Hello,

We rent handling equipment to warehouses and small factories, and want a driverless pallet truck to add to the fleet. We would take 200 a year. Rented machines get hard use: they are scraped along racking, run over floor joints, and started by people who have had ten minutes' instruction.

It should carry 1,500 kg, centred 600 mm from the near end of the pallet, on level indoor floors at 5 to 35 °C. Loads stand up to 2.0 m high with their pallet, and the truck must still find its way. Most pallets are EUR pallets entered at the 800 mm end: 600 mm between the outer blocks, a 145 mm middle block, openings 100 mm high. Some returned pallets have a 22 mm board across the mouth, and we'd like it to get in over that. Our transfer stands need the pallet's underside at least 90 mm off the floor.

For doors, aisles and our vans' tail lifts, keep it within 1,850 mm long, 1,100 mm wide, 2,700 mm high and 650 kg with its battery. It should turn within a radius of 1,650 mm and travel at 4.5 km/h or more when loaded.

People walk in the same aisles. It must stop before it touches anyone, whichever way it is going, and meet ISO 3691-4. We want stop buttons in easy reach, and controls that a standing person can use.

It should run four hours between charges and recharge without help. Our fitters change wheels and batteries at the customer's site, with hand tools and a hoist.

We take it that you have what truck builders have: a fabrication and machine shop, paint and assembly, and suppliers of castings, forgings, plastics, gears, extrusions, hydraulics and electrics.

Regards,
Fleet engineering

## Design

**Under the pallet**

The pallet fixes the forks. Two forks 160 mm wide, centred 200 mm off the middle, span 560 mm. That leaves 20 mm to each outer block and 47.5 mm to the middle one. Their tops lie at 85 mm, 15 mm below the boards. Whatever lifts 1,500 kg at the tips has to fit between the floor and the underside of a 5 mm fork top, at 80 mm.

At pick-up the load's centre is about 980 mm from the drive wheel and the load rollers are 1,265 mm from it. The rollers carry 1,500 × 980 / 1,265 = 1,162 kg, plus about 100 kg of truck: 6.2 kN a fork. With the truck at about 570 kg, some 810 kg stays on the drive end.

I want 120 mm of lift. Each fork gets a rocker that swings a roller bogie down. At pick-up its arms are 152.6 and 24.4 mm, so moving it takes 6.2 × 152.6 / 24.4 = 39 kN. A cylinder in each fork would need 39,000 / 19 = 2,050 mm² at 190 bar. That is a 51 mm bore, or 61 mm with 5 mm walls, and above a 22 mm board there are only 58; the two would also have to be kept in step. A push rod loses too: a 24 mm bar 860 mm long buckles at π²EI/L² = 45 kN, far too near the 39. So I pull.

One 40 mm ram stands between the drive frame's deck and the battery box. It gives 1,257 mm² × 19 MPa = 23.9 kN. The load and about 320 kg of forks, linkage and battery weigh 17.9 kN. Lower levers and upper links, 116.5 mm between pins, form a parallelogram that keeps the box upright. Four levers on one 42 × 6 mm tube make both forks rise alike, and each pair pulls a rod. The rod is a turnbuckle, M24 × 2 against M24 × 1.5, so one turn changes it by 0.5 mm and levels the fork.

The pins are the hard part. On the rod's front pin, half the pull acts 24.5 mm from eye to eye: 19.5 kN × 24.5 mm = 478 N m, on 780 mm³, is 613 MPa. The 20 mm pins that take this pull are therefore 42CrMo4, hardened right through to 40 HRC, which yields at about 1,100 MPa. A longer short arm would cut the pull, but the rod's eye already passes only 23 mm above the floor. Each rocker arm is a single 20 mm plate round all its pins, so no weld in the rocker carries the pull.

Each bogie has two 80 × 70 mm polyurethane rollers, loaded to 3.3 kN each at full lift, where they stand nearest to the load, and rated for 550 kg. Small rollers in the fork noses, 13 mm off the floor, help the tips over a bottom board.

**One wheel to drive and steer**

Two differentially driven wheels would be simple, but the load rollers don't swivel, and two parallel axle lines never meet: the truck would scrub through every turn. One driven wheel that steers ±95° lets it pivot about a point between its bogies.

The 210 × 75 mm wheel is rated for 1,100 kg. Rolling at 2 % takes 2,070 × 9.81 × 0.02 = 406 N, or 43 N m. The 1.2 kW motor gives 4.4 × 20.6 × 0.95 = 86 N m continuously and 250 N m at peak. At 126 rpm the truck does 5.0 km/h. The motor stands still on the deck, on the steering axis, and drives down through the slewing bearing. If it swivelled with the wheel, its cables would twist through 190°.

Turning the wheel on the spot takes about 0.6 × 7,900 N × 75/4 mm = 89 N m. The servo, through 40:1 and gears of 22 and 110 teeth, gives 1.27 × 40 × 5 × 0.8 = 203 N m. Two sprung casters steady this end; 5 mm shims set their preload and are exchanged for thinner ones as the drive wheel wears.

**Battery, fingers and eyes**

The forks need a stiff upright behind the pallet anyway, so I make it a box and put the battery inside: 24 V, 150 Ah, in a tray 166 mm deep. The ram then lifts 140 kg of battery every time, but the truck stays short.

As the box rises it swings 15.5 mm away from the hood. A curved guard on its back follows that arc. Its outside radius is 111 mm against a swing of 116.5 mm, so the nominal slot is 5.5 mm.

A lidar on the box would shift with every lift. It goes on a portal of 70 × 40 × 3 mm tube, bolted and dowelled to the drive frame. A raised 2.0 m load tops out at 2,105 mm, and the lidar's head looks out above 2,360 mm. The portal also carries the camera, the warning lamp, two stop buttons and a control box with screen and three buttons.

A safety scanner sits low at the drive end. It, the four stop buttons, the encoders and the charging socket's contact go to a safety relay that drops the contactors, brake, traction torque and lowering valve by itself. The brake gives 8 × 20.6 / 0.105 = 1,570 N, which stops the loaded truck from full speed in 1.27 m. With reaction time I estimate 1.53 m, inside a 1.8 m field.

**Making and joining it**

At 200 a year the frames are laser-cut plate, bent and welded: S235 for shells, S355 for forks, levers and the lift's lugs. The forks take its cold-forming grade, S355MC, for their tight bends. Welded frames aren't exact, so pivots are reamed after welding. Levers get 3 mm of play a side and rockers 2 mm, and shims bring that down to 0.5 mm, for the levers on one side of the truck only. The deck's bearing seat is milled after welding, before the skirt closes the frame.

Hood and lid are vacuum-formed ABS, since 200 sets don't justify injection tools of that size. Forming asks for draft, 2.5° on the hood, and outside radii of 5 mm or more. I buy the gearbox, motors, slewing bearing, hydraulics, wheels, battery and electronics, apart from one small interface board.

Power cables cross the lift joint in slack loops, and the hose bends at 78 mm radius. The portal's leads run inside its tubes.

The linkage is pinned together first and laid into the forks. The drive unit goes up under the deck; casters, lower portal, ram and motor follow. Cross shaft, links and ram then join the two frames. Upper portal, control box, battery and covers come last. To drop the drive unit later, the motor has to come off first.

**Against the brief**

- Payload: the ram and wheel ratings cover 1,500 kg. The structure is to be tested. I estimate 200 MPa at the fork's worst spot. S235 would leave only 235 / 200 = 1.2, so the forks are S355, for 1.8. That is against yield: in fatigue the welds gain nothing from the better steel, so their life has to be worked out before release. Missed at the rod's front pins: their fatigue margin is only about 1.2. That's too little, and these pins must be thicker. At today's pull 22 mm would give 1.2 × 1.1³ = 1.6, but the lower forks that the 22 mm board asks for raise the pull, and room for the eyes is still to be found. The rear pins, bent over 22 mm, come to 1.2 × 24.5 / 22 = 1.3 before the notches of their flats, so they must be worked out again too.
- EUR pallets: met, with 20 mm a side and 15 mm above.
- 22 mm board: missed. An 80 mm roller on the board stands 102 mm high in a 100 mm opening, so it lifts the pallet, and an empty one may slide away. The forks, and the rollers with the guard over them, now 85 mm high, must fit in 100 − 22 = 78 mm, which costs roller rating and 7 mm of the raised pallet's height. If the rocker's short arm loses 7 mm too, the pull reaches 6.2 × 152.6 / 17.4 = 54 kN, and the pins must be sized for that.
- Underside: to be tested. It is now at about 104 mm by the heel and 100 mm at the far end, as the tips rise some 4 mm less; that is before the forks bend. Forks 7 mm lower leave 97 and 93 mm, so they may bend by only 3 mm at the far end, less whatever clearance they need within the 78 mm.
- Navigating past 2.0 m loads: met for height; navigation itself to be tested.
- Size: met at 1,649 × 966 × 2,401 mm, and 1,665 mm long at half lift. The side sensor alone sticks out 155 mm from its plate and will be hit; a 20 mm guard covers its end. Whether the housing's two M6 screws stand a knock along the truck has to be worked out; if they don't, the sensor must move in or get a stronger mount.
- Mass: about 570 kg, to be weighed.
- Turning: met, about 1,480 mm at the control box's corner.
- Speed: met with the drive end leading, 5.0 km/h; missed with the forks leading, at 1.1 km/h. Is that enough for backing into pallets?
- Stopping for people: to be tested with the drive end leading. Missed with the forks leading: the eyes in the tips aren't safety devices, so the truck only creeps at 0.3 m/s. Safety-rated sensing must watch the full width ahead of the forks, loaded or not; which device fits has to be worked out. Missed beside the truck as well: when it pivots, its sides swing toward people whom the skirt hides from the scanner, so both sides need such sensing.
- ISO 3691-4: to be tested, and the sensing gaps at the forks and sides must be settled for it. A 12 N m brake would stop the loaded truck sooner, but slow an empty one at up to 0.42 g, and I estimate that it tips at 0.45. The 8 N m brake gives 0.28 g. The controller holds the motor's braking to as much, 165 N m at the wheel, as its 250 N m peak would give 0.43 g.
- Stop buttons: met, with one on the hood and one on the side of the control box. Those two would leave none by the forks, so each post has one facing them, 1,175 mm up.
- Controls: to be tested with short people, with the top button 1,634 mm up. A control box 200 mm higher would put it at 1,834 mm. The hood sets the limit: it has to rise 480 mm to come off, which brings its top to 1,271 mm. The aerial under the box hangs at 1,374 mm, and the 103 mm between are for hands.
- Four hours: to be tested. 80 % of 3.6 kWh at an estimated 450 W lasts 6.4 h. Recharging without help, through the side contacts, is to be tested too.
- Climate: to be tested.
- Hard use: to be tested along racking, over floor joints and with people who have had ten minutes' instruction.
- Site service: to be tested. The battery lifts straight out once the lid is open, its plug parted and two clamps are off. Roller axles draw out by a thread in one end, once their lock pins are driven in, with the forks raised and propped. The drive wheel's six screws are reached only from below, so the truck must be jacked up. Can your fitters bring a jack?

The model that follows doesn't yet have the thicker pins, the lower forks and rollers, or the safety-rated sensing ahead of the forks and along the sides. We can't release it until all of them are in and tested.

design.py (build123d, millimetres) builds the pieces and their assembly, and ends with product, the parts list, where each made piece names the folder of its shop programs. Its other words: bodies: what moves as one, the first standing still; joins: how the copies of a body hold; joints: a tree, each at 0 in the pose drawn; stops: copies that meet at the end of a range; loops: pins that close a linkage; couples: gears, screws, belts and cables; rolls: how it runs on the floor; cables: drawn only; order: each copy with the way it comes from, and how far; show: about six seconds of the product at work; along: threaded on before the wire is fixed; carries: the load of its use; yearly: how many are made in a year; spec: the ratings, loads, sizes and flows of such a product; drives: what moves each axis; tools: tool points with their payload; unit: two parts of one bought reducer or screw. Part 1 of 5:

FILE: design.py
"""Driverless low-lift pallet truck, 1500 kg. x = 0 lies 1100 behind the fork tips, +x is the drive end; copy 1 of a pair lies at -y."""
import functools
import math

from build123d import *


X, Y, Z = (1, 0, 0), (0, 1, 0), (0, 0, 1)
NX, NY, NZ = (-1, 0, 0), (0, -1, 0), (0, 0, -1)
SIDES = (-1, 1)
PITCH = {3: 0.5, 4: 0.7, 5: 0.8, 6: 1, 8: 1.25, 10: 1.5, 12: 1, 18: 1, 22: 1.5}  # M12, M18 and M22 are the fine threads of plugs, sensors and buttons
CLEAR = {3: 3.4, 4: 4.5, 5: 5.5, 6: 6.6, 8: 9, 10: 11}
COARSE = {4: 4.8, 5: 5.8, 6: 7, 10: 12}  # ISO 273 coarse, where bent or welded pieces meet
RIVET_NUTS, RIVET_HEAD = {5: (7, 13, 5.5, 10), 6: (9, 15, 6.5, 13)}, 1  # hole, length, thread and head of blind rivet nuts with flat heads
SUNK_HEAD = 2.24  # ISO 10642 head diameter over thread diameter
LEAD_IN, PAINT = 0.5, 0.1  # PAINT: two coats between a cover and its seat

# Forks
FORK_L, FORK_W, FORK_T, FORK_Y = 1100, 160, 5, 200  # they span 560, inside the 600 between the outer blocks of a EUR pallet, EN 13698-1
FORK_TOP, FORK_BOTTOM = 85, 30
NOSE_X, TIP_W, TIP_BOTTOM, NOSE_NOTCH = -1020, 90, 42, (20, 50)  # width and top of the notch that the entry axle goes through
WINDOW_X, WINDOW_W = (-992, -824), 94
EAR_WINDOW, EAR_WINDOW_Y = (50, 35), 44.5
TIP_SCREWS = [(x, s * 34) for x in (-1068, -1044) for s in SIDES]
CLIP_SCREW, CLIP_EYE = (-1020, 40), (15, -4.5)
TIP_EYE_Z, TIP_FLANGE_X, TIP_T, TIP_TONGUE = 60, -1028, 5, 30
ENTRY_PIN, ENTRY_ROLLER, ENTRY_Y = (-1058, 43), (60, 20), 32  # entry rollers lift the tip onto a pallet's bottom board
ENTRY_AXLE, ENTRY_LUG_T, ENTRY_LUG_Y, ENTRY_GAP = (10, 100), 6, 46, 43
ENTRY_SEAT = 9.98  # reamed under size, so that both lugs grip the ISO 2338 m6 axle
FORK_OPEN_X = 56  # from here back the fork has no top, so that the levers swing through
STIFFENER_X, STIFFENER_Z, STIFFENER_T = -800, (28, 75), 10
STIFFENER_Y = FORK_W / 2 - FORK_T - STIFFENER_T / 2

# Lift linkage; pivots as (x, z) with the forks down
LIFT = 120
ROCKER_PIN, SHAFT_PIN = (-755, 63), (216, 106)
BOGIE_PIN, ROD_FRONT, ROD_REAR, LEVER_PIN = (-910, 40), (-782, 40), (78, 58), (115, 48)
EYE_R, ARM_R = 17, 15  # the eyes round the rod's front pin pass 23 above the floor, over a 22 mm bottom board
ROCKER_BAR, ROCKER_BAR_D, LIFT_TUBE_AT, LIFT_TUBE = (-811, 64), 20, (196, 60), (42, 6)
LINK_RISE, LINK_Y = 452, 308  # the upper links stand this far above the levers
LINK_FRONT, LINK_REAR = (LEVER_PIN[0], LEVER_PIN[1] + LINK_RISE), (SHAFT_PIN[0], SHAFT_PIN[1] + LINK_RISE)
RAM_FOOT, RAM_HEAD = (225, 335), (225, 575)
BIG_PIN, SMALL_PIN, PIN_PLAY = 20, 16, 0.05
BIG_PIN_HRC = 40  # pivot, rocker and rod pins bend under the rod's pull, so they are hardened right through and tempered
BIG_SEAT, SMALL_SEAT, BUSH_OVERSIZE = 23, 18, 0.04  # H7 seats of the composite bushes
BUSH_LEAD = 1  # length of their 20 degree lead-in
EYE_T, JAW, LUG_T, LUG_R = 20, 24, 12, 22  # the upper links and the ram have 20 mm eyes between two 12 mm lugs
LUG_Y, LINK_GRIP = (JAW + LUG_T) / 2, JAW + 2 * LUG_T
PIN_HEAD, PIN_END, CLIP_GROOVE = (22, 3), 4, (15.2, 1.1)  # groove for DIN 471 16 x 1
CLIP_PLAY, PIN_SHIM = 0.2, 1  # shim rings under the heads, chosen on assembly, take up what the welded lugs leave
ARM_T, FORK_GAP = 20, 2 * STIFFENER_Y - STIFFENER_T  # rockers and levers are pairs of arms, between a fork's stiffeners
ROCKER_PLAY, LEVER_PLAY, END_PLAY = 2, 3, 0.5  # a side, for the welded frames; shims chosen on assembly leave the end play
# Shims locate the levers in the near fork and at the near shaft lugs only, each rod at its rocker and each upper link at the chassis; the other ends float
HUB_L, LEVER_L = FORK_GAP - 2 * ROCKER_PLAY, FORK_GAP - 2 * LEVER_PLAY
ARM_Y, LEVER_Y, LIFT_TUBE_L = (HUB_L - ARM_T) / 2, (LEVER_L - ARM_T) / 2, 2 * FORK_Y + LEVER_L + 12
SHAFT_LUG_Y = LEVER_L / 2 - ARM_T - LEVER_PLAY - LUG_T / 2
FRONT_BLOCK, REAR_BLOCK, FRONT_CHEEK_T, CHEEK_H = (60, 32, 35), (60, 40, 35), 25, 22  # either yoke has a rocker's play between its arms
FRONT_CHEEK_Y, REAR_CHEEK_Y = (FRONT_BLOCK[1] + FRONT_CHEEK_T) / 2, (REAR_BLOCK[1] + ARM_T) / 2
ROD_L = math.dist(ROD_FRONT, ROD_REAR)  # the rod lies on its line of pull, and its sizes run from the front pin
ROD_SLOPE = math.degrees(math.atan2(ROD_REAR[1] - ROD_FRONT[1], ROD_REAR[0] - ROD_FRONT[0]))
ROD_D, ROD_PITCHES, ROD_X, ROD_THREAD, ROD_FLATS = 24, (2, 1.5), (225, 465), 75, (19, 30)  # a turn alters it by 0.5, and the tip's height by 3.5
ROD_HALF = (ROD_X[1] - ROD_X[0]) / 2
BLOCK_X, ROD_NUT, ROD_SLOT = (240, 450), (36, 12), 86
PIN_FLAT = (9.5, 6, 3)  # from the axis, wide, and radius of the run-outs; the set screws stand on these shallow flats
CHEEK_TOP, SET_SCREW_L = 17, 12
SET_SCREW_LEAN = Rot(0, -45, 0)  # toward the rod, so that the threads enter the eyes where the pull hardly stretches them
PIVOT_L, PULLER = FORK_W - 1, (8, 14)  # a thread in one end of each locked pin lines it up and draws it out
PIVOT_LOCK, AXLE_LOCK = (5, 18), (3, 16)  # ISO 8752 spring pins, half in the pin and half in its seat; driven on into the pin, they free it
ROLLER_D, ROLLER_W, ROLLER_PITCH, CORE_D, CORE_BORE = 80, 70, 100, 62, 42
BEARING, BEARING_SEAT = (20, 47, 14), 46.985  # 6204, in an M7 seat
SHIM_T, BOGIE_T, GUARD_T, SPACER = 1.2, 6, 3, (26, 21)
BOGIE_GAP, AXLE_D = ROLLER_W + 3, BEARING[0] - 0.04  # f7, as the inner rings stand still and slide on
BOGIE_Y, AXLE_L = (BOGIE_GAP + BOGIE_T) / 2, BOGIE_GAP + 2 * BOGIE_T  # the axles lie in reamed bores of both sides
SCRAPER_X, SCRAPER_T = -71, 4
END_THREAD = 18  # depth of the M8 holes in the ends of the cross shaft

# Battery box
BOX_HALF, SIDE_T, WALL_T = 359, 6, 8
BOX_BOTTOM, BOX_TOP, BACK_X = 45, 752, 158
SIDE_X = (-25, 190)
HEEL_X, HEEL_TOP = -20, 724  # the slot between this wall and the lid lets the battery's gas out
HEEL_BACK = HEEL_X + WALL_T
FLOOR_Z, FLOOR_T = 135, 6
BATTERY, BATTERY_X = (166, 550, 550), (HEEL_BACK + BACK_X) / 2  # twelve BS cells of 158 x 45
BATTERY_TOP = FLOOR_Z + FLOOR_T + BATTERY[2]
POLES, POLE_H = [(23, s * 247.5) for s in (1, -1)], 10  # plus, minus
GUIDE_W, GUIDE_PLAY, GUIDE_FLARE = 60, 2, (46, 30)  # length and angle of the lead-in
CLAMP_Y, CLAMP_RISE = 60, 44  # a driver reaches their screws over the heel wall
PLUG_AT, PLUG, PLUG_SCREWS = (128, 176), (55, 133, 26), [(-14, -36), (14, -36)]  # on top of the battery
SOCKET_FUSE_AT, SOCKET_FUSE, SOCKET_FUSE_SCREWS = (143, 700), (22, 60, 20), [(0, -22), (0, 22)]  # on the far side plate
HEEL_SENSOR_Z, HEIGHT_SWITCH = 105, (95, 230)
LOOP_WAY, LOOP_WAY_D, FLOOR_WAY = (322, 612), 56, (125, 335)
WALL_BAR_Z, WALL_BAR = 643, (24, 680)
HUB_AT, HUB, HUB_SCREWS = (60, 630), (32, 150, 22), [(0, -66), (0, 66)]  # on the far side plate
HINGE, HINGE_Y, HINGE_R, HINGE_EYE, LID_LUG_T, LID_OPEN = (-12, 745), 320, 7, 8.3, 10, 100
SHOULDER = (8, 12, 11)  # ISO 7379 M6: diameter, length and thread
LID_HALF, LID_X, LID_FRONT_Z, LID_KNEE, LID_WALL = 357, (-25, 168), 764, (70, 790), 4
LID_WELLS, WELL_Z, METER_HOLE, GASKET_T = [(110, 152), (110, 250)], 776, 45, 1
TRAY_AT, TRAY = (79, -171), (74, 158)
LID_SLOT, LID_SLOT_R, LID_SLOT_AT, LID_LAMP, LID_LAMP_D = (36, 90), 5, (98, 20), (116, -58), 8
SIDE_EYE_X, SIDE_EYE_Z, SIDE_EYE_L, SIDE_EYE_SEAM = (45, 80), (130, 228), 135, 50
SIDE_EYE_POCKET, SIDE_EYE_R = (20, 60, 78), 7  # deep, wide, high
SIDE_EYE_BOLTS, SIDE_EYE_GRIP, SIDE_EYE_CABLE, SIDE_EYE_WAY = [(72.5, 150), (72.5, 200)], 94, (56, 175), 12
SIDE_PLATE_SCREWS, SIDE_TOP_SCREWS = [(-25, 162), (-25, 188)], [(64, -16), (64, -28), (58, -62)]
SIDE_GUARD_SCREWS = [(26, 220), (70, 220)]

# Drive frame
SKIRT_HALF, SKIRT_T, SKIRT_R, SKIRT_X = 348, 6, 70, (172, 485)  # its rear edges stay behind the side plates over the whole lift
SKIRT_BOTTOM, SKIRT_RIM, SKIRT_NOTCH, SKIRT_STEP_X = 42, 228, 95, 224
SKIRT_KNEE, SKIRT_PEAK = (366, 322), (250, 590)
NOTCH_RAMP, NOTCH_RUN = (15, 12), 65  # length and drop of the caster notch's ramp before the corner; degrees of the corner over which it runs out
INNER_HALF = SKIRT_HALF - SKIRT_T
BULKHEAD_X, BULKHEAD_T, BULKHEAD_Z = 200, 10, (165, 520)
BULKHEAD_FACE = BULKHEAD_X + BULKHEAD_T
DECK_Z, DECK_T = 290, 20
DECK_TOP, COUNTERBORE = DECK_Z + DECK_T, (15, 9)
DECK_HALF, DECK_WAYS, DECK_WAY = 316, [(300, 275), (250, 120), (250, -120), (430, -158)], 36
SAFETY_AT, SAFETY, SAFETY_HOLES = (70, -236), (84, 112, 40), [(-14, 28), (14, -28)]  # on the deck, from the steering axis
M12_PLUG, M12_THREAD, M12_BOSS, M12_PITCH = (20, 55), 8.5, (16, 4), 28  # IEC 61076-2-101; the pitch leaves 8 mm between the plugs' rings for fingers
SAFETY_LEADS = [("brake", "motor encoder", "lowering valve", "hood stop"), ("controller", "steering encoder", "contactor 1", "contactor 2"), ("scanner", "box stop", "supply", "charging pilot")]
SAFETY_SOCKETS = {lead: (M12_PITCH * (a - 1), M12_PITCH * (1.5 - b)) for a, column in enumerate(SAFETY_LEADS) for b, lead in enumerate(column)}
CHARGE_RELAY_AT, CHARGE_FUSE_AT = (35, 280), (35, 230)  # on the deck, from the steering axis
DECK_CLAMPS = [(x, s * FORK_Y) for x in (-110, 90) for s in SIDES]  # the welded deck is milled on four pillars here
STEER_X, STEER_RANGE = 350, 95
CASTER_AT, CASTER_H, CASTER_D, CASTER_TRAIL, CASTER_SHIM = (345, 268), 108, 75, 30, 5
CASTER_HOLES = [(a * 40, b * 30) for a in SIDES for b in SIDES]  # the standard 80 x 60 of a 100 x 85 castor plate
CASTER_BRACKET_T, CASTER_PLATE = 10, (100, 85)
SCANNER_Z, SCANNER_X, SHELF_T, SCANNER_WAY, CHARGER_WAY = 88, 517, 5, 18, 24
SHELF_SCREWS, SCANNER_SCREWS, SCANNER_CABLE = [(-18, 66), (18, 66)], [(8, -20), (8, 20)], (-16, 104)
LEAD_TUBE, LEAD_TUBE_Y = (12, 1.5), (-150, -40)  # keeps the scanner's lead off the drive unit
CLIP_WAY = 28  # lets pliers reach the circlips of the upper links
CHARGER_X, CHARGER_Z, CHARGER_D, CHARGER_T = (340, 482), (147, 318), 60, 2
CHARGER_SCREWS, CHARGER_CABLE = [(362, 168), (396, 208)], (396, 172)

# Drive unit
WHEEL_D, WHEEL_W, RIM_D, RIM_BORE = 210, 75, 170, 146
WHEEL_WEB, WHEEL_PILOT, WHEEL_PCD = (8, 20), 50, 80
CASE_TOP, COVER_Y, COUNTER_Y, NECK_D = 245, 92, 62, 70
GEARBOX_SCREWS, RING_GRIP = (112, 8, 22.5), 12  # circle, number and first angle; the ring gear's thickness under their heads
HELICAL_RATIO, BEVEL_RATIO = 48 / 14, 6
SLEW, SLEW_PCD, SLEW_Z = (90, 210, 25), (112, 187), 269  # standard bolted crossed roller bearing: inner ring tapped M8, outer ring counterbored
SLEW_HOLES, SLEW_SINK, SLEW_RACE, SLEW_EDGE = 12, (14, 8.6), 147.5, 1.25  # holes in each ring, counterbore, the rollers' circle, chamfer
SLEW_SPIGOT, SLEW_SEAT, SLEW_RIM, SLEW_GAP = SLEW[0] - 0.02, 4, 2, 1  # the deck's spigot, g6; depth and wall of the ring gear's seat, H7; room round the outer ring
SLEW_LANDS = (136, 160)  # the deck bears inside the first, the ring gear outside the second, so that each touches only its own ring
MODULE, RING_TEETH, PINION_TEETH, BACKLASH = 2, 110, 22, 0.15
RING_W, PINION_W, PINION_BORE, KEY, KEY_DEPTH = 20, 40, 22, (6, 36), 2.8
PINION_Y, PINION_Z = MODULE * (RING_TEETH + PINION_TEETH) / 2, 246
SERVO_NOSE, SERVO_FLANGE = 50, (84, 10)
SERVO_HOLES = [(a * 36, b * 27) for a in SIDES for b in SIDES]
MOTOR_PILOT, MOTOR_PCD, MOTOR_FLANGE_T, MOTOR_L = 80, 154, 12, 210
BRAKE_PCD, BRAKE_L, MOTOR_SHAFT = 112, 48, 20
PACK_AT, PACK_Z, PACK_SCREWS = (285, -222), 465, 30
PANEL_Y, PANEL_Z, PANEL_T = (48, 278), (318, 675), 8
PANEL_SCREWS = [(y, z) for y in (86, 266) for z in (332, 506)]
TRACTION_AT, TRACTION_HOLES = (176, 420), [(a * 60, b * 80) for a in SIDES for b in SIDES]
DRIVER_AT, DRIVER_HOLES = (88, 598), [(0, -62), (0, 62)]
CONTACTORS_AT, CONTACTOR_HOLES = [(156, 590), (212, 590)], [(0, -42), (0, 42)]
FUSE_AT, FUSE_HOLES = (261, 598), [(0, -52), (0, 52)]

# Hood
HOOD_X, HOOD_HALF, HOOD_R, HOOD_EDGE, HOOD_WALL, HOOD_DRAFT = (172, 484), 355, 66, 14, 3.9, 2.5
HOOD_SKIN_R, LID_SKIN_R = 5, 6  # the smallest outside radii of the formed covers
HOOD_RIDGE, HOOD_CREST, HOOD_FOOT, HOOD_GAP, HOOD_SEAM = 790, (220, 785), (270, 720), 3, 1
BOSS_TOP, BOSS_NOSE, BOSS_R, BOSS_BLEND, CAP_X, CAP_T, CAP_EDGE = 779, 97, 64, 5, 243, 12.2, 8
CAP_SCREWS, CAP_PILOT, CAP_PAD = [(30, 0), (118, 0)], (3.3, 9.4), 0.8  # foam pads bed the cap on the formed seat
CAP_SEAT, CAP_SEAT_R = CAP_T + CAP_PAD, 7
HOOD_SCREW, HOOD_HOLE = (226, 618), 7.5
HOOD_PLUG_X, HOOD_PLUG_D = 197, 5
BEZEL_AT, BEZEL, BEZEL_T, BEZEL_EDGE, BEZEL_PITCH = (348, 180), (104, 66), 6, 4, 48
SENSOR_L = 70
# Seen from the battery box, the hood's rear edge swings on the levers' radius. The finger guard follows that arc, so the slot stays under 8 mm
SWING_AT = (HOOD_X[0] + LEVER_PIN[0] - SHAFT_PIN[0], HOOD_RIDGE - 2 + LEVER_PIN[1] - SHAFT_PIN[1])
FINGER_R, FINGER_T, FINGER_HALF, FINGER_RIB_T = 108, 3, 348, 6  # inside radius
FINGER_ARC = (-math.degrees(math.acos((BACK_X + WALL_T - SWING_AT[0]) / FINGER_R)), 25)  # from the back wall up behind the lid
FINGER_RIBS = [k * (FINGER_HALF - 10) for k in (-1, 0, 1)]
BUTTON_HOLE, BEZEL_HOLE = 22.3, 31  # IEC 60947-5-1 panel hole, for panels to 5 mm: the collars pass through the bezel

# Portal
POST, POST_WALL, POST_R, POST_X, POST_Y = (70, 40), 3, 6, 285, 418
POST_Z, SPLIT_Z = (360, 2195), 1448
POST_INNER, POST_OUTER, POST_FRONT = POST_Y - POST[1] / 2, POST_Y + POST[1] / 2, POST_X + POST[0] / 2
RAIL_Z, RAIL_WAY, WAY_D, POST_WAY_D, GROMMET_HOLE = (1428, 1687), 150, 22, 32, 25
POST_SLOT, POST_SLOT_R, POST_SLOT_Z, POST_HOLES, PLUG_HOLE = (30, 64), 9, 1275, (2138, 2160), 9
POST_STOP_Z, POST_STOP, POST_STOP_FOOT, POST_STOP_SCREWS = 1175, (40, 100, 40), 7, [(0, -40), (0, 40)]  # stop buttons that face the forks
POST_STOP_NECK, POST_STOP_WAY = (16, 6), 16.5
TOP_WINDOW, TOP_WINDOW_R, TOP_WINDOW_Y = (38, 32), 5, 413
LIDAR_HOLE, BAR_WAY = 22, 18  # the M12 plugs of lidar, camera and lamp pass these
FOOT_T, FOOT_WAY, FOOT_WAY_D = 25, (POST_X, 428), 30
FOOT_BOLTS, FOOT_STUDS = [(228, 397), (228, 478)], [(305, 380), (272, 476)]
FOOT_DOWELS, DOWEL = [(250, 368), (250, 484)], (10, 24)  # they set the portal plumb
COLLAR_T, COLLAR_H, COLLAR_SCREWS = 2, 44, [(a * 18, b * 11) for b in SIDES for a in SIDES]
PLATE_X, PLATE_HALF, PLATE_T = (274, 444), 104, 6
PLATE_Z, BRACKET_X = POST_Z[1] + RIVET_HEAD, POST_FRONT + RIVET_HEAD  # what is screwed to the tubes stands on the heads of rivet nuts
PLATE_SCREWS, ANGLE_Y, ANGLE_REACH = [(286, -90), (286, 90)], 92, 20
LIDAR_X, LIDAR_D, LIDAR_BORE, LIDAR_BASE_H, LIDAR_WAY = 355, 130, 106, 16, 302
LIDAR_BODY_H, LIDAR_SCREW_Z, LIDAR_PCD, LIDAR_LAMP = 104, 9, 118, (-14, 66)
LIDAR_SOCKETS, LIDAR_SOCKET_Z = [(-22, -10), (-22, 10)], 60  # Ethernet and 24 V, in a well in its underside
CAMERA_AT, LAMP_AT = (350, -34), (396, 24)

# Control box
CASE_X, CASE_D, CASE_HALF, CASE_Z, CASE_T, CASE_R = 348, 186, 335, (1398, 1822), 2, 22
CASE_FLANGE, CASE_SCREW_IN, CLINCH_HOLE = 24, 16, {4: 5.4, 6: 8.7}
CASE_SIDE_SCREWS, CASE_FRONT_SCREWS, ROOF_SCREWS = (18, 122), (-264, 264), [(144, 314), (16, -316)]
CASE_SEAM_Y, CASE_SEAM = 310, 0.5
ROOF_VENTS = [(134 + 14 * a, s * 230 + 16 * b) for s in SIDES for a in (-1, 0, 1) for b in (-1.5, -0.5, 0.5, 1.5)] + [(20, 230 + 12 * b) for b in (-1, 0, 1)]
BRACKET_T, BRACKET_FOOT_Y, BRACKET_CASE_Y = 3, 346, 296
AERIAL_AT, AERIAL, AERIAL_STUD = (110, -70), (80, 24), (16, 14)  # under the floor, where it looks all round
SCREEN, SCREEN_AT, SCREEN_HOLES = (305, 190), (-111, 1572), [(a * 146, b * 70) for a in SIDES for b in SIDES]
SCREEN_BODY, SCREEN_GLASS = (276, 166), (280, 173)
BUTTONS = [(96, 1538 + 48 * k) for k in range(3)]
CASE_STOP, FAN_AT, SPEAKER_AT = (80, 1514), (76, 1455), (76, 1768)
FAN_HOLES, SPEAKER_HOLES = [(a * 20, b * 20) for a in SIDES for b in SIDES], [(a * 21, b * 19) for a in SIDES for b in SIDES]
MOUNT_GAP, MOUNT_T, MOUNT_POSTS = 8, 5, [(s * 270, z) for z in (1460, 1760) for s in SIDES]
MOUNT_X = CASE_X + CASE_T + MOUNT_GAP + MOUNT_T
COMPUTER_AT, COMPUTER_HOLES = (-140, 1700), [(a * 108, b * 45) for a in SIDES for b in SIDES]
COMPUTER_COAX = [(-54, 16), (-54, 36)]
DIN_AT, DIN_L, DIN_HOLES = (-70, 1530), 360, [(-168, 0), (168, 0)]
DIN_UNITS = {"controller": -165, "switch": -25, "converter": 15, "terminals": 65}
BOARD_AT, BOARD, BOARD_T, BOARD_RISE = (220, 1570), (110, 80), 1.6, 8
BOARD_HOLES = [(a * 50, b * 35) for a in SIDES for b in SIDES]
BOARD_PLUGS = {"supply": (-34, -32), "controller": (-10, -32), "buttons": (28, -32), "audio": (-34, 32), "speaker": (-12, 32), "fan": (12, 32), "lamp": (34, 32)}


# ---------------------------------------------------------------- sketches and features that many pieces share
def profile(plane, *corners):
    """A polygon on a plane; a corner (u, v, r) is rounded."""
    edges, ends = [], []
    for a, b, c in zip(corners[-1:] + corners[:-1], corners, corners[1:] + corners[:1]):
        here = Vector(*b[:2])
        back, on = (Vector(*a[:2]) - here).normalized(), (Vector(*c[:2]) - here).normalized()
        r, half = b[2] if len(b) > 2 else 0, math.radians(back.get_angle(on)) / 2
        ends.append((here + back * (r / math.tan(half)), here + (back + on).normalized() * (r / math.sin(half) - r), here + on * (r / math.tan(half)), r))
    for (start, middle, end, r), following in zip(ends, ends[1:] + ends[:1]):
        edges += [Edge.make_three_point_arc(start, middle, end)] if r else []
        edges += [Edge.make_line(end, following[0])] if (following[0] - end).length > 1e-6 else []
    face = Face(Wire(edges))
    return plane * (face if face.normal_at().Z > 0 else -face)


def oblong(plane, centre, size, r=0):
    """A rectangle about a centre, with rounded corners."""
    return profile(plane, *[(centre[0] + a * size[0] / 2, centre[1] + b * size[1] / 2, r) for a, b in ((-1, -1), (1, -1), (1, 1), (-1, 1))])


def span(plane, u, v, r=0):
    """A rectangle from u[0] to u[1] and v[0] to v[1]."""
    return oblong(plane, (sum(u) / 2, sum(v) / 2), (abs(u[1] - u[0]), abs(v[1] - v[0])), r)


def belt(plane, *circles):
    """The outline of a belt laid counter-clockwise round circles (u, v, r)."""
    runs, edges = [], []
    for a, b in zip(circles, circles[1:] + circles[:1]):
        out = math.atan2(b[1] - a[1], b[0] - a[0]) - math.acos((a[2] - b[2]) / math.dist(a[:2], b[:2]))
        runs.append(out)
    rim = lambda c, t: Vector(c[0] + c[2] * math.cos(t), c[1] + c[2] * math.sin(t))
    for k, c in enumerate(circles):
        start, end = runs[k - 1], runs[k]
        edges += [Edge.make_three_point_arc(rim(c, start), rim(c, start + (end - start) % math.tau / 2), rim(c, end))] if c[2] else []
        edges.append(Edge.make_line(rim(c, end), rim(circles[(k + 1) % len(circles)], end)))
    return plane * Face(Wire(edges))


def folded(plane, t, r, *path):
    """The section of sheet t thick, bent with inside radius r; the path is one face, and the metal lies to its left."""
    points = [Vector(*p) for p in path]
    left = [(b - a).normalized().rotate(Axis.Z, 90) for a, b in zip(points, points[1:])]
    near, far = [], []
    for point, a, b in zip(points, left[:1] + left, left + left[-1:]):
        turn, other = a.cross(b).Z, point + (a + b) * (t / (1 + a.dot(b)))
        near.append((point.X, point.Y, 0 if abs(turn) < 1e-9 else r + t * (turn > 0)))
        far.append((other.X, other.Y, 0 if abs(turn) < 1e-9 else r + t * (turn < 0)))
    return profile(plane, *near, *far[::-1])


def at_x(x):
    """The plane across x; u is y, v is z, and it extrudes toward +x."""
    return Plane.YZ.offset(x)


def at_y(y):
    """The plane across y; u is x, v is z, and it extrudes toward -y."""
    return Plane.XZ.offset(-y)


def at_z(z):
    return Plane.XY.offset(z)


def radial(angle, d, z):
    """The plane that touches a cylinder at this angle and height."""
    out = Vector(1, 0, 0).rotate(Axis.Z, angle)
    return Plane(out * (d / 2) + Vector(0, 0, z), Z, out)


def ring_of(d, count, start=0):
    return [(d / 2 * math.cos(t := math.radians(start + 360 * k / count)), d / 2 * math.sin(t)) for k in range(count)]


def around(centre, offsets):
    return [(centre[0] + u, centre[1] + v) for u, v in offsets]


def relative(point, origin):
    return (point[0] - origin[0], point[1] - origin[1])


def spots(plane, points):
    return [plane.location * Pos(u, v) for u, v in points]


def holes(plane, points, d, depth=None):
    """Holes into the face on this plane, against its normal; without a depth, right through."""
    with Locations(*spots(plane, points)):
        Cylinder(d / 2, depth or 3000, align=(Align.CENTER, Align.CENTER, Align.MAX if depth else Align.CENTER), mode=Mode.SUBTRACT)


def bosses(plane, points, d, height):
    with Locations(*spots(plane, points)):
        Cylinder(d / 2, height, align=(Align.CENTER, Align.CENTER, Align.MIN))


def sinks(plane, points, d, across):
    """90 degree countersinks on holes of diameter d."""
    with Locations(*spots(plane, points)):
        Cone(d / 2, across / 2, (across - d) / 2, align=(Align.CENTER, Align.CENTER, Align.MAX), mode=Mode.SUBTRACT)


def sunk_holes(plane, points, size, depth=None):
    holes(plane, points, CLEAR[size], depth)
    sinks(plane, points, CLEAR[size], SUNK_HEAD * size)


def blind_threads(plane, points, size, depth):
    """Tapped so deep, and drilled three pitches further."""
    holes(plane, points, size, depth)
    holes(plane, points, size - PITCH[size], depth + 3 * PITCH[size])


def seats(points, d, width, lead_in=LEAD_IN):
    """Reamed holes along y through a piece of this width about y = 0, with a lead-in at both mouths."""
    holes(Plane.XZ, points, d)
    sinks(at_y(-width / 2), points, d, d + 2 * lead_in)
    sinks(flipped(at_y(width / 2)), [(u, -v) for u, v in points], d, d + 2 * lead_in)


def flipped(plane):
    """The same plane seen from behind: u stays, v turns round."""
    return Plane(plane.origin, plane.x_dir, -plane.z_dir)


def turned(*corners):
    """Half a section (radius, z), to revolve about z."""
    return profile(Plane.XZ, *corners)


def gear_outline(teeth):
    """Involute teeth, 20 degrees, with a tooth on +x."""
    pitch, angle = MODULE * teeth / 2, math.radians(20)
    base, tip, root = pitch * math.cos(angle), pitch + MODULE, pitch - 1.25 * MODULE
    involute = lambda r: math.tan(a := math.acos(min(base / r, 1))) - a
    half = lambda r: (math.pi * MODULE / 2 - BACKLASH) / (2 * pitch) + involute(pitch) - involute(r)
    radii = [root + (tip - root) * k / 6 for k in range(7)]
    point, edges = lambda r, t: Vector(r * math.cos(t), r * math.sin(t)), []
    for k in range(teeth):
        t, step = math.tau * k / teeth, math.tau / teeth
        up, down = [point(r, t - half(r)) for r in radii], [point(r, t + half(r)) for r in radii[::-1]]
        edges += [Edge.make_spline(up), Edge.make_three_point_arc(up[-1], point(tip, t), down[0]), Edge.make_spline(down),
                  Edge.make_three_point_arc(down[-1], point(root, t + step / 2), point(root, t + step - half(root)))]
    return Face(Wire(edges))


# ---------------------------------------------------------------- forks and battery box
def make_fork():
    half, under = FORK_W / 2, FORK_TOP - FORK_T
    web, neck = half - 2 * FORK_T - 1, NOSE_X - FORK_T
    with BuildPart() as fork:
        extrude(folded(at_x(NOSE_X), FORK_T, FORK_T, (half, FORK_BOTTOM), (half, FORK_TOP), (-half, FORK_TOP), (-half, FORK_BOTTOM)), BACK_X - NOSE_X)
        nose = [(NOSE_X + 10, web), (neck, web), (neck, half - 2), (-FORK_L, TIP_W / 2, 10)]
        extrude(profile(at_z(under), *nose, *[(p[0], -p[1], *p[2:]) for p in nose[::-1]]), FORK_T)
        extrude(span(at_z(under), WINDOW_X, (-WINDOW_W / 2, WINDOW_W / 2), 18), FORK_T, mode=Mode.SUBTRACT)
        for s in SIDES:
            extrude(oblong(at_z(under), (ROCKER_PIN[0], s * EAR_WINDOW_Y), EAR_WINDOW, 6), FORK_T, mode=Mode.SUBTRACT)
        extrude(span(at_z(under), (HEEL_BACK, BACK_X), (-ROD_SLOT / 2, ROD_SLOT / 2), 5), FORK_T, mode=Mode.SUBTRACT)  # room for the rod
        extrude(span(at_z(under - FORK_T), (FORK_OPEN_X, BACK_X), (-FORK_W, FORK_W)), 2 * FORK_T, mode=Mode.SUBTRACT)
        sunk_holes(at_z(FORK_TOP), TIP_SCREWS + [CLIP_SCREW], 5)
        seats([ROCKER_PIN, LEVER_PIN], BIG_PIN, FORK_W)
    return fork.part


def make_fork_nose():
    root, tip = Vector(NOSE_X - 2.5, FORK_W / 2 - 1), Vector(-FORK_L, TIP_W / 2)
    along, (wide, top) = (root - tip).normalized(), NOSE_NOTCH
    length, notch = (root - tip).length, (ENTRY_PIN[0] - tip.X) / along.X - 1
    with BuildPart() as nose:
        extrude(folded(at_z(FORK_BOTTOM), FORK_T, FORK_T, (root.X, root.Y), (tip.X, tip.Y), (tip.X, -tip.Y), (root.X, -root.Y)), FORK_TOP - FORK_T - FORK_BOTTOM)
        extrude(span(at_z(0), (tip.X - 1, tip.X + 8), (-FORK_W, FORK_W)), TIP_BOTTOM, mode=Mode.SUBTRACT)
        for s in SIDES:  # the lower edge rises toward the tip
            flank = Plane((tip.X, s * tip.Y), (along.X, s * along.Y), (s * along.Y, -along.X))
            extrude(profile(flank, (0, 0), (length + 1, 0), (length + 1, FORK_BOTTOM), (length - 4, FORK_BOTTOM), (12, TIP_BOTTOM), (0, TIP_BOTTOM)), 3 * FORK_T, both=True, mode=Mode.SUBTRACT)
            extrude(span(flank, (notch - wide / 2, notch + wide / 2), (0, top), 6), 2 * FORK_T, both=True, mode=Mode.SUBTRACT)
        holes(at_x(-FORK_L + FORK_T), [(0, TIP_EYE_Z)], 16, FORK_T)  # the tip sensor looks through it
    return nose.part


def make_entry_lug():  # about the entry rollers' axle
    top = FORK_TOP - FORK_T - ENTRY_PIN[1]
    with BuildPart() as lug:
        extrude(belt(Plane.XZ, (-12, top, 0), (0, 0, 11), (24, top, 0)), ENTRY_LUG_T / 2, both=True)
        seats([(0, 0)], ENTRY_SEAT, ENTRY_LUG_T)
    return lug.part


def make_fork_stiffener():
    with BuildPart() as bar:
        extrude(span(Plane.XZ, (STIFFENER_X, BACK_X), STIFFENER_Z, 2), STIFFENER_T / 2, both=True)
        holes(Plane.XZ, [ROCKER_PIN, LEVER_PIN], BIG_PIN)
        for x, z in (ROCKER_PIN, LEVER_PIN):  # for the spring pins, from below and square to the rod's pull
            holes(at_z(z), [(x, 0)], PIVOT_LOCK[0], z)
    return bar.part


def make_tip_bracket():  # its tongue hangs between the entry rollers
    top = FORK_TOP - FORK_T
    with BuildPart() as bracket:
        extrude(folded(Plane.XZ, TIP_T, TIP_T, (TIP_FLANGE_X, TIP_EYE_Z - 20), (TIP_FLANGE_X, top), (TIP_FLANGE_X - 48, top)), TIP_TONGUE / 2, both=True)
        extrude(span(at_z(top - TIP_T), (TIP_FLANGE_X - 48, TIP_FLANGE_X - 2 * TIP_T), (-42, 42), 2), TIP_T)
        holes(Plane.XY, TIP_SCREWS, 5)
        holes(Plane.YZ, [(0, TIP_EYE_Z)], 18)
    return bracket.part


def make_heel_wall():
    with BuildPart() as wall:
        extrude(span(Plane.YZ, (-BOX_HALF, BOX_HALF), (BOX_BOTTOM, HEEL_TOP)), WALL_T)
        for s in SIDES:
            extrude(oblong(Plane.YZ, (s * FORK_Y, 0), (FORK_W + 1, 2 * FORK_TOP), 2 * FORK_T), WALL_T, mode=Mode.SUBTRACT)
        holes(Plane.YZ, [(0, HEEL_SENSOR_Z)], 18)
    return wall.part


def make_back_wall():
    with BuildPart() as wall:
        extrude(span(Plane.YZ, (-BOX_HALF, BOX_HALF), (BOX_BOTTOM, BOX_TOP)), WALL_T)
        for s in SIDES:
            extrude(oblong(Plane.YZ, (s * FORK_Y, 0), (FORK_GAP, 2 * FLOOR_Z - 24), 10), WALL_T, mode=Mode.SUBTRACT)
            extrude(oblong(Plane.YZ, (s * LINK_Y, LINK_FRONT[1]), (EYE_T + 10, 140), 6), WALL_T, mode=Mode.SUBTRACT)
        holes(Plane.YZ, [LOOP_WAY], LOOP_WAY_D)
        # The wall swings within reach of both height switches only at the ends of the stroke; there a hole blinds one of them.
        holes(Plane.YZ, [(HEIGHT_SWITCH[0], HEIGHT_SWITCH[1]), (-HEIGHT_SWITCH[0], HEIGHT_SWITCH[1] - LIFT)], 44)
        holes(Plane.YZ, [(s * CLAMP_Y, BATTERY_TOP + CLAMP_RISE) for s in SIDES], 6)
    return wall.part


def make_finger_guard():  # about the centre of its arc; with the forks down it lies inside the hood
    start, end = FINGER_ARC
    with BuildPart() as guard:
        revolve(span(Plane.XY, (FINGER_R, FINGER_R + FINGER_T), (-FINGER_HALF, FINGER_HALF)).rotate(Axis.Y, -start), Axis((0, 0, 0), NY), end - start)
    return guard.part


def make_finger_guard_rib():  # about the same centre
    with BuildPart() as rib:
        with BuildSketch(Plane.XZ):
            Circle(FINGER_R)
            with Locations((BACK_X + WALL_T - SWING_AT[0], BOX_TOP - SWING_AT[1])):
                Rectangle(30, 60, align=(Align.MIN, Align.MAX), mode=Mode.INTERSECT)
        extrude(amount=FINGER_RIB_T / 2, both=True)
    return rib.part


def make_wall_bar():  # carries the ram's moment across the back wall to the side plates
    deep, half = WALL_BAR[0], WALL_BAR[1] / 2
    with BuildPart() as bar:
        extrude(profile(Plane.XY, (0, -half), (deep, -half, 10), (deep, half, 10), (0, half)), LUG_T)
    return bar.part


def make_battery_floor():
    with BuildPart() as floor:
        extrude(span(Plane.XY, (HEEL_BACK, BACK_X), (-BOX_HALF, BOX_HALF)), FLOOR_T)
        holes(Plane.XY, [(FLOOR_WAY[0], s * FLOOR_WAY[1]) for s in SIDES], FOOT_WAY_D)  # drain and cable way
    return floor.part


def make_battery_guide():  # leads the hoisted battery past lugs and pins, and holds it sideways; it flares toward +y
    knee, (length, angle) = BATTERY[2] - 10, GUIDE_FLARE
    flare = (length * math.sin(math.radians(angle)), knee + length * math.cos(math.radians(angle)))
    with BuildPart() as guide:
        extrude(folded(Plane.YZ, FLOOR_T, FLOOR_T, flare, (0, knee), (0, 0)), GUIDE_W / 2, both=True)
    return guide.part


def side_outline():
    front, rear = SIDE_X
    return profile(Plane.XZ, (front, BOX_BOTTOM, 12), (30, BOX_BOTTOM, 40), (108, 58, 20), (126, 64, 12), (157, BOX_BOTTOM, 20), (rear + 28, BOX_BOTTOM, 3), (rear + 28, 80, 6),
                   (rear, 94, 14), (rear, BOX_TOP + 2, 26), (front, BOX_TOP + 2, 5))


def make_far_side_plate():
    with BuildPart() as plate:
        extrude(side_outline(), SIDE_T / 2, both=True)
        holes(Plane.XZ, around(HUB_AT, HUB_SCREWS) + around(SOCKET_FUSE_AT, SOCKET_FUSE_SCREWS), CLEAR[5])
    return plate.part


def make_near_side_plate():
    with BuildPart() as plate:
        extrude(side_outline(), SIDE_T / 2, both=True)
        holes(Plane.XZ, SIDE_EYE_BOLTS, 6)
        holes(Plane.XZ, [SIDE_EYE_CABLE], SIDE_EYE_WAY)
    return plate.part


def make_box_lug():
    root = HEEL_BACK - LINK_FRONT[0]
    with BuildPart() as lug:
        extrude(belt(Plane.XZ, (root, -42, 0), (0, 0, LUG_R), (root, 42, 0)), LUG_T / 2, both=True)
        seats([(0, 0)], SMALL_PIN, LUG_T)
    return lug.part


def make_ram_rib():
    root, top = BACK_X + WALL_T - RAM_HEAD[0], WALL_BAR_Z - RAM_HEAD[1]
    with BuildPart() as rib:
        extrude(profile(Plane.XZ, (root, FLOOR_Z - RAM_HEAD[1]), (root + 12, FLOOR_Z - RAM_HEAD[1]), (root + 24, -250, 50), (root + 24, -LUG_R, 8), (LUG_R, -LUG_R, LUG_R),
                        (LUG_R, 10, 20), (root + WALL_BAR[0], top), (root, top)), LUG_T / 2, both=True)
        seats([(0, 0)], SMALL_PIN, LUG_T)
    return rib.part


def make_hinge_lug():  # stands on the heel wall and runs down its back; its front edge is the stop of the open lid
    drop, lean, back = HINGE[1] - HEEL_TOP, math.radians(LID_OPEN - 90), HEEL_BACK - HINGE[0]
    with BuildPart() as lug:
        extrude(belt(Plane.XZ, (0, 0, HINGE_R), (drop * math.tan(lean) - HINGE_R / math.cos(lean), -drop, 0), (back + 16, -drop, 0)), LUG_T / 2, both=True)
        extrude(span(Plane.XZ, (back, back + 16), (-drop - 30, -drop)), LUG_T / 2, both=True)
        holes(Plane.XZ, [(0, 0)], 6)
    return lug.part

def make_battery_clamp():
    with BuildPart() as clamp:
        extrude(folded(Plane.XZ, TIP_T, TIP_T, (-30, 0), (0, 0), (0, CLAMP_RISE + 14)), 20, both=True)
        extrude(oblong(Plane.YZ, (0, CLAMP_RISE), (COARSE[6], 13), COARSE[6] / 2), -TIP_T, mode=Mode.SUBTRACT)  # takes up the battery's height
    return clamp.part


# ---------------------------------------------------------------- linkage
def make_lever():
    rod, tube, shaft = [relative(p, LEVER_PIN) for p in (ROD_REAR, LIFT_TUBE_AT, SHAFT_PIN)]
    with BuildPart() as lever:
        extrude(belt(Plane.XZ, (*rod, 21), (0, 0, 20), (*tube, LIFT_TUBE[0] / 2 + 8), (*shaft, LUG_R)), ARM_T / 2, both=True)
        holes(Plane.XZ, [tube], LIFT_TUBE[0] + 0.4)
        seats([rod, (0, 0), shaft], BIG_SEAT, ARM_T)
    return lever.part


def make_lift_tube():  # welded through all four levers, it makes both forks rise alike
    d, wall = LIFT_TUBE
    with BuildPart() as tube:
        bosses(at_y(LIFT_TUBE_L / 2), [(0, 0)], d, LIFT_TUBE_L)
        holes(Plane.XZ, [(0, 0)], d - 2 * wall)
    return tube.part


def make_upper_link():
    rear = relative(LINK_REAR, LINK_FRONT)
    with BuildPart() as link:
        extrude(belt(Plane.XZ, (0, 0, 20), (*rear, 20)), EYE_T / 2, both=True)
        seats([(0, 0), rear], SMALL_SEAT, EYE_T)
    return link.part


def make_rod():  # a turnbuckle that levels the fork: M24 x 2 at -z, M24 x 1.5 at +z
    flats, wide = ROD_FLATS
    with BuildPart() as rod:
        Cylinder(ROD_D / 2, 2 * ROD_HALF)
        chamfer(rod.edges().filter_by(GeomType.CIRCLE), 1.5)
        for s in SIDES:  # for a spanner
            extrude(oblong(at_y(s * flats / 2), (0, 0), (ROD_D, wide)), -s * ROD_D, mode=Mode.SUBTRACT)
    return rod.part


def rod_block(size):
    """It is welded between two cheeks, and tapped for the rod."""
    with BuildPart() as block:
        Box(*size)
        holes(Plane.YZ, [(0, 0)], ROD_D)
    return block.part


def make_front_block():  # M24 x 2
    return rod_block(FRONT_BLOCK)


def make_rear_block():  # M24 x 1.5
    return rod_block(REAR_BLOCK)


def make_front_cheek():  # about its bush; it passes under the rocker's pivot
    half, end, nose, top = CHEEK_H / 2, BLOCK_X[0] + FRONT_BLOCK[0] / 2, -23, 21
    with BuildPart() as cheek:
        extrude(profile(Plane.XZ, (nose, -EYE_R, 18), (12, -EYE_R, 30), (40, -half, 40), (end, -half, 2), (end, half, 2), (21, half, 12), (6, top, 16), (nose, top, 18)), FRONT_CHEEK_T / 2, both=True)
        seats([(0, 0)], BIG_SEAT, FRONT_CHEEK_T)
    return cheek.part


def make_rear_cheek():  # about its pin, on which a set screw comes down; deeper where it dips under the heel wall
    half, end = CHEEK_H / 2, BLOCK_X[1] - REAR_BLOCK[0] / 2 - ROD_L
    with BuildPart() as cheek:
        extrude(profile(Plane.XZ, (end, -half, 2), (-365, -half, 60), (-290, -25.5, 60), (-45, -31, 60), (19, -14, 17), (19, CHEEK_TOP, 15), (-25, CHEEK_TOP, 60), (-116, 1, 100), (-275, half, 100),
                        (end, half, 2)), ARM_T / 2, both=True)
        seats([(0, 0)], BIG_PIN, ARM_T)
        holes(Plane(SET_SCREW_LEAN).offset(2 * CHEEK_TOP), [(0, 0)], 6, 2 * CHEEK_TOP)
    return cheek.part


def make_rocker_arm():  # one plate takes the rod's pull round the pivot to the bogie, so no weld carries it
    bar, bogie, rod = [relative(p, ROCKER_PIN) for p in (ROCKER_BAR, BOGIE_PIN, ROD_FRONT)]
    with BuildPart() as arm:
        extrude(belt(Plane.XZ, (0, 0, ARM_R + 1), (*bar, ARM_R), (*bogie, ARM_R), (*rod, EYE_R)), ARM_T / 2, both=True)
        seats([(0, 0)], BIG_SEAT, ARM_T)
        seats([rod], BIG_PIN, ARM_T)  # the pin lies bare in this eye, which leaves 7 mm of wall
        holes(flipped(at_z(rod[1])), [(rod[0], 0)], PIVOT_LOCK[0], 3 * ARM_R)  # for its spring pin, from above
        seats([bogie], SMALL_SEAT, ARM_T)
    return arm.part


def make_rocker_bar():  # only keeps the two arms together
    length = HUB_L - 2 * ARM_T
    with BuildPart() as bar:
        bosses(at_y(length / 2), [(0, 0)], ROCKER_BAR_D, length)
    return bar.part


def make_bogie_side():
    top, end = FORK_TOP - GUARD_T - BOGIE_PIN[1], ROLLER_PITCH / 2 + 20
    half, axles = [(end, -20, 16), (end, 16, 10), (end - 10, top), (28, top), (18, 22, 8)], [(s * ROLLER_PITCH / 2, 0) for s in SIDES]
    with BuildPart() as side:
        extrude(profile(Plane.XZ, *half, *[(-p[0], *p[1:]) for p in half[::-1]]), BOGIE_T / 2, both=True)
        seats(axles, BEARING[0], BOGIE_T)
        holes(Plane.XY, axles, AXLE_LOCK[0], ROLLER_D / 2)  # for the spring pins, from below, where the axles don't bear
        seats([(0, 0)], SMALL_PIN, BOGIE_T)
    return side.part


def make_bogie_guard():
    half, front = BOGIE_Y, SCRAPER_X - 6
    with BuildPart() as guard:
        extrude(profile(Plane.XY, (front, -half, 10), (68, -half, 8), (68, half, 12), (27, half, 6), (18, 16, 8), (-18, 16, 8), (-27, half, 6), (front, half, 14)), GUARD_T)
        sunk_holes(at_z(GUARD_T), [(SCRAPER_X, 0)], 4)
    return guard.part


def make_scraper():  # keeps film and string off the leading roller; its ears stop on the bogie's sides
    inner, outer = BOGIE_GAP / 2, BOGIE_Y
    half = [(5, inner), (8.5, inner), (8.5, outer), (-5, outer, 12)]
    with BuildPart() as scraper:
        extrude(profile(Plane.XY, *half, *[(p[0], -p[1], *p[2:]) for p in half[::-1]]), SCRAPER_T)
        holes(Plane.XY, [(0, 0)], 4)
    return scraper.part


def clevis_pin_section(grip):
    r, (head, high), (groove, wide), end = (SMALL_PIN - PIN_PLAY) / 2, PIN_HEAD, CLIP_GROOVE, -grip - PIN_END
    clip = -grip - CLIP_PLAY
    return [(0, end), (r - 1, end), (r, end + 1), (r, clip - wide), (groove / 2, clip - wide), (groove / 2, clip), (r, clip), (r, 0),
            (head / 2, 0), (head / 2, high - LEAD_IN), (head / 2 - LEAD_IN, high), (0, high)]


def make_link_pin():
    with BuildPart() as pin:
        revolve(turned(*clevis_pin_section(LINK_GRIP + PIN_SHIM)), Axis.Z)
    return pin.part


def make_bogie_pin():
    with BuildPart() as pin:
        revolve(turned(*clevis_pin_section(HUB_L + PIN_SHIM)), Axis.Z)
    return pin.part


def locked_pin(d, length, lock, at):
    """A plain pin about z = 0, with the hole for its spring pin along x at z = at, and the puller's thread in the other end."""
    with BuildPart() as pin:
        Cylinder(d / 2, length)
        chamfer(pin.edges().filter_by(GeomType.CIRCLE), LEAD_IN)
        holes(Plane.YZ, [(0, at)], lock[0])
        blind_threads(flipped(at_z(-length / 2)), [(0, 0)], *PULLER)
    return pin.part


def make_pivot_pin():  # its tapped end shows in the fork's flank; it is locked in the far stiffener
    return locked_pin(BIG_PIN - PIN_PLAY, PIVOT_L, PIVOT_LOCK, STIFFENER_Y)


def make_rocker_pin():  # the rod's front pin, locked in the far rocker arm
    return locked_pin(BIG_PIN - PIN_PLAY, HUB_L, PIVOT_LOCK, ARM_Y)


def make_rod_pin():  # the rod's rear pin; its flats lie at +x, and face away from where it bears
    r, (flat, wide, run_out) = (BIG_PIN - PIN_PLAY) / 2, PIN_FLAT
    with BuildPart() as pin:
        Cylinder(r, LEVER_L)
        chamfer(pin.edges().filter_by(GeomType.CIRCLE), 1)
        for s in SIDES:
            extrude(oblong(Plane.XZ, (flat + r, s * REAR_CHEEK_Y), (2 * r, wide + 2 * run_out), run_out), r, both=True, mode=Mode.SUBTRACT)
    return pin.part


def make_cross_shaft():
    with BuildPart() as shaft:
        Cylinder((BIG_PIN - PIN_PLAY) / 2, 2 * INNER_HALF)
        chamfer(shaft.edges().filter_by(GeomType.CIRCLE), 1)
        for end in (at_z(INNER_HALF), flipped(at_z(-INNER_HALF))):
            blind_threads(end, [(0, 0)], 8, END_THREAD)
    return shaft.part


def make_roller_axle():  # locked in the bogie's far side
    return locked_pin(AXLE_D, AXLE_L, AXLE_LOCK, BOGIE_Y)


def make_bearing_spacer():
    with BuildPart() as spacer:
        Cylinder(SPACER[0] / 2, ROLLER_W - 2 * BEARING[2])
        holes(Plane.XY, [(0, 0)], SPACER[1])
    return spacer.part


# ---------------------------------------------------------------- drive frame
def make_skirt():
    rear, front = SKIRT_X
    corner, ramp_end = (front - SKIRT_R, SKIRT_HALF - SKIRT_R), SKIRT_NOTCH - NOTCH_RAMP[1]
    with BuildPart() as skirt:
        extrude(folded(at_z(SKIRT_BOTTOM), SKIRT_T, SKIRT_R - SKIRT_T, (rear, -SKIRT_HALF), (front, -SKIRT_HALF), (front, SKIRT_HALF), (rear, SKIRT_HALF)), SKIRT_PEAK[1] - SKIRT_BOTTOM)
        extrude(profile(Plane.XZ, (rear, SKIRT_PEAK[1]), (rear, 91, 3), (SKIRT_STEP_X, 84, 4), (SKIRT_STEP_X, SKIRT_BOTTOM), (244, SKIRT_BOTTOM, 12), (300, SKIRT_NOTCH, 14), (corner[0] - NOTCH_RAMP[0], SKIRT_NOTCH, 40),
                        (corner[0], ramp_end), (corner[0], 0), (front + 10, 0), (front + 10, SKIRT_RIM), (SKIRT_KNEE[0], SKIRT_RIM, 6), (*SKIRT_KNEE, 20), (*SKIRT_PEAK, 8)), SKIRT_HALF + 10, both=True, mode=Mode.INTERSECT)
        for s in SIDES:  # along the corner the ramp blends into the lower edge, cut square to the plate
            steps = []
            for k in range(-1, 9):
                a, drop = math.radians(NOTCH_RUN * k / 8), (ramp_end - SKIRT_BOTTOM + 1) * math.sin(math.pi * k / 16)
                radial = Plane((corner[0], s * corner[1], 0), (math.sin(a), s * math.cos(a), 0), (s * math.cos(a), -math.sin(a), 0))
                steps.append(span(radial, (SKIRT_R - 12, SKIRT_R + 6), (0, ramp_end - drop)))
            add(Solid.make_loft([f.outer_wire() for f in steps]) & Solid.make_box(SKIRT_R, 800, 200, Plane((corner[0], -400, 0))), mode=Mode.SUBTRACT)
        holes(Plane.XZ, [SHAFT_PIN], 26)
        holes(Plane.XZ, [LINK_REAR], CLIP_WAY)  # behind the posts
        holes(Plane.XZ, FOOT_DOWELS, DOWEL[0])
        holes(Plane.XZ, FOOT_BOLTS + FOOT_STUDS, COARSE[10])
        holes(Plane.XZ, [FOOT_WAY], FOOT_WAY_D)
        holes(at_y(INNER_HALF), CHARGER_SCREWS, 6, SKIRT_T)
        holes(at_y(INNER_HALF), [CHARGER_CABLE], CHARGER_WAY, SKIRT_T)
        holes(Plane.YZ, SHELF_SCREWS, 6)
        holes(Plane.YZ, [SCANNER_CABLE], SCANNER_WAY)
    return skirt.part


def make_bulkhead():
    with BuildPart() as plate:
        extrude(span(Plane.YZ, (-INNER_HALF, INNER_HALF), BULKHEAD_Z), BULKHEAD_T)
        extrude(span(Plane.YZ, (-45, 45), (DECK_TOP, 600), 10), BULKHEAD_T, mode=Mode.SUBTRACT)
        holes(Plane.YZ, [(PACK_AT[1] + s * PACK_SCREWS, PACK_Z) for s in SIDES], CLEAR[10])
        holes(Plane.YZ, [(s * HEIGHT_SWITCH[0], HEIGHT_SWITCH[1]) for s in SIDES], 18)
        holes(Plane.YZ, PANEL_SCREWS, 6)
    return plate.part


def make_deck():  # about the steering axis
    rear, top = BULKHEAD_FACE - STEER_X, at_z(DECK_T)
    spigot, land, relief, deep = SLEW_SPIGOT / 2, SLEW_LANDS[0] / 2, SLEW[1] / 2 + SLEW_GAP, SLEW_Z + SLEW[2] - DECK_Z
    half = [(rear, DECK_HALF), (75, DECK_HALF, 20), (118, 270, 20)]
    with BuildPart() as deck:
        extrude(profile(Plane.XY, *half, *[(p[0], -p[1], *p[2:]) for p in half[::-1]]), DECK_T)
        holes(top, [(0, 0)], MOTOR_PILOT)
        revolve(turned((spigot, 0), (relief, 0), (relief, deep + SLEW_GAP), (land, deep + SLEW_GAP), (land, deep), (spigot, deep)), Axis.Z, mode=Mode.SUBTRACT)  # the slewing ring's seat
        holes(top, ring_of(MOTOR_PCD, 4, 45), 8)
        holes(top, ring_of(SLEW_PCD[0], SLEW_HOLES), CLEAR[8])
        holes(top, ring_of(SLEW_PCD[0], SLEW_HOLES), *COUNTERBORE)
        for s in SIDES:
            holes(top, [(0, s * PINION_Y)], SERVO_NOSE)
            holes(top, around((0, s * PINION_Y), servo_holes(s)), 6)
        holes(top, [(x - STEER_X, y) for x, y in DECK_WAYS], DECK_WAY)
        holes(top, charge_screws() + around(SAFETY_AT, SAFETY_HOLES), 5)
        holes(top, DECK_CLAMPS, CLEAR[6])  # for the fixture, then for cable ties
    return deck.part


def charge_screws():
    return [(x + v, y + u) for (x, y), feet in ((CHARGE_RELAY_AT, CONTACTOR_HOLES), (CHARGE_FUSE_AT, FUSE_HOLES)) for u, v in feet]


def servo_holes(side):
    """The servo's flange has four screws, the encoder's two."""
    return SERVO_HOLES if side < 0 else [(-34, 0), (34, 0)]


def make_shaft_lug():
    x, z = SHAFT_PIN
    with BuildPart() as lug:
        extrude(profile(Plane.XZ, (-23, -23, 22), (20, -23, 20), (49, 44, 30), (49, DECK_Z - z), (BULKHEAD_FACE - x, DECK_Z - z), (BULKHEAD_FACE - x, BULKHEAD_Z[0] - z), (-23, BULKHEAD_Z[0] - z, 4)), LUG_T / 2, both=True)
        seats([(0, 0)], BIG_PIN, LUG_T)
    return lug.part
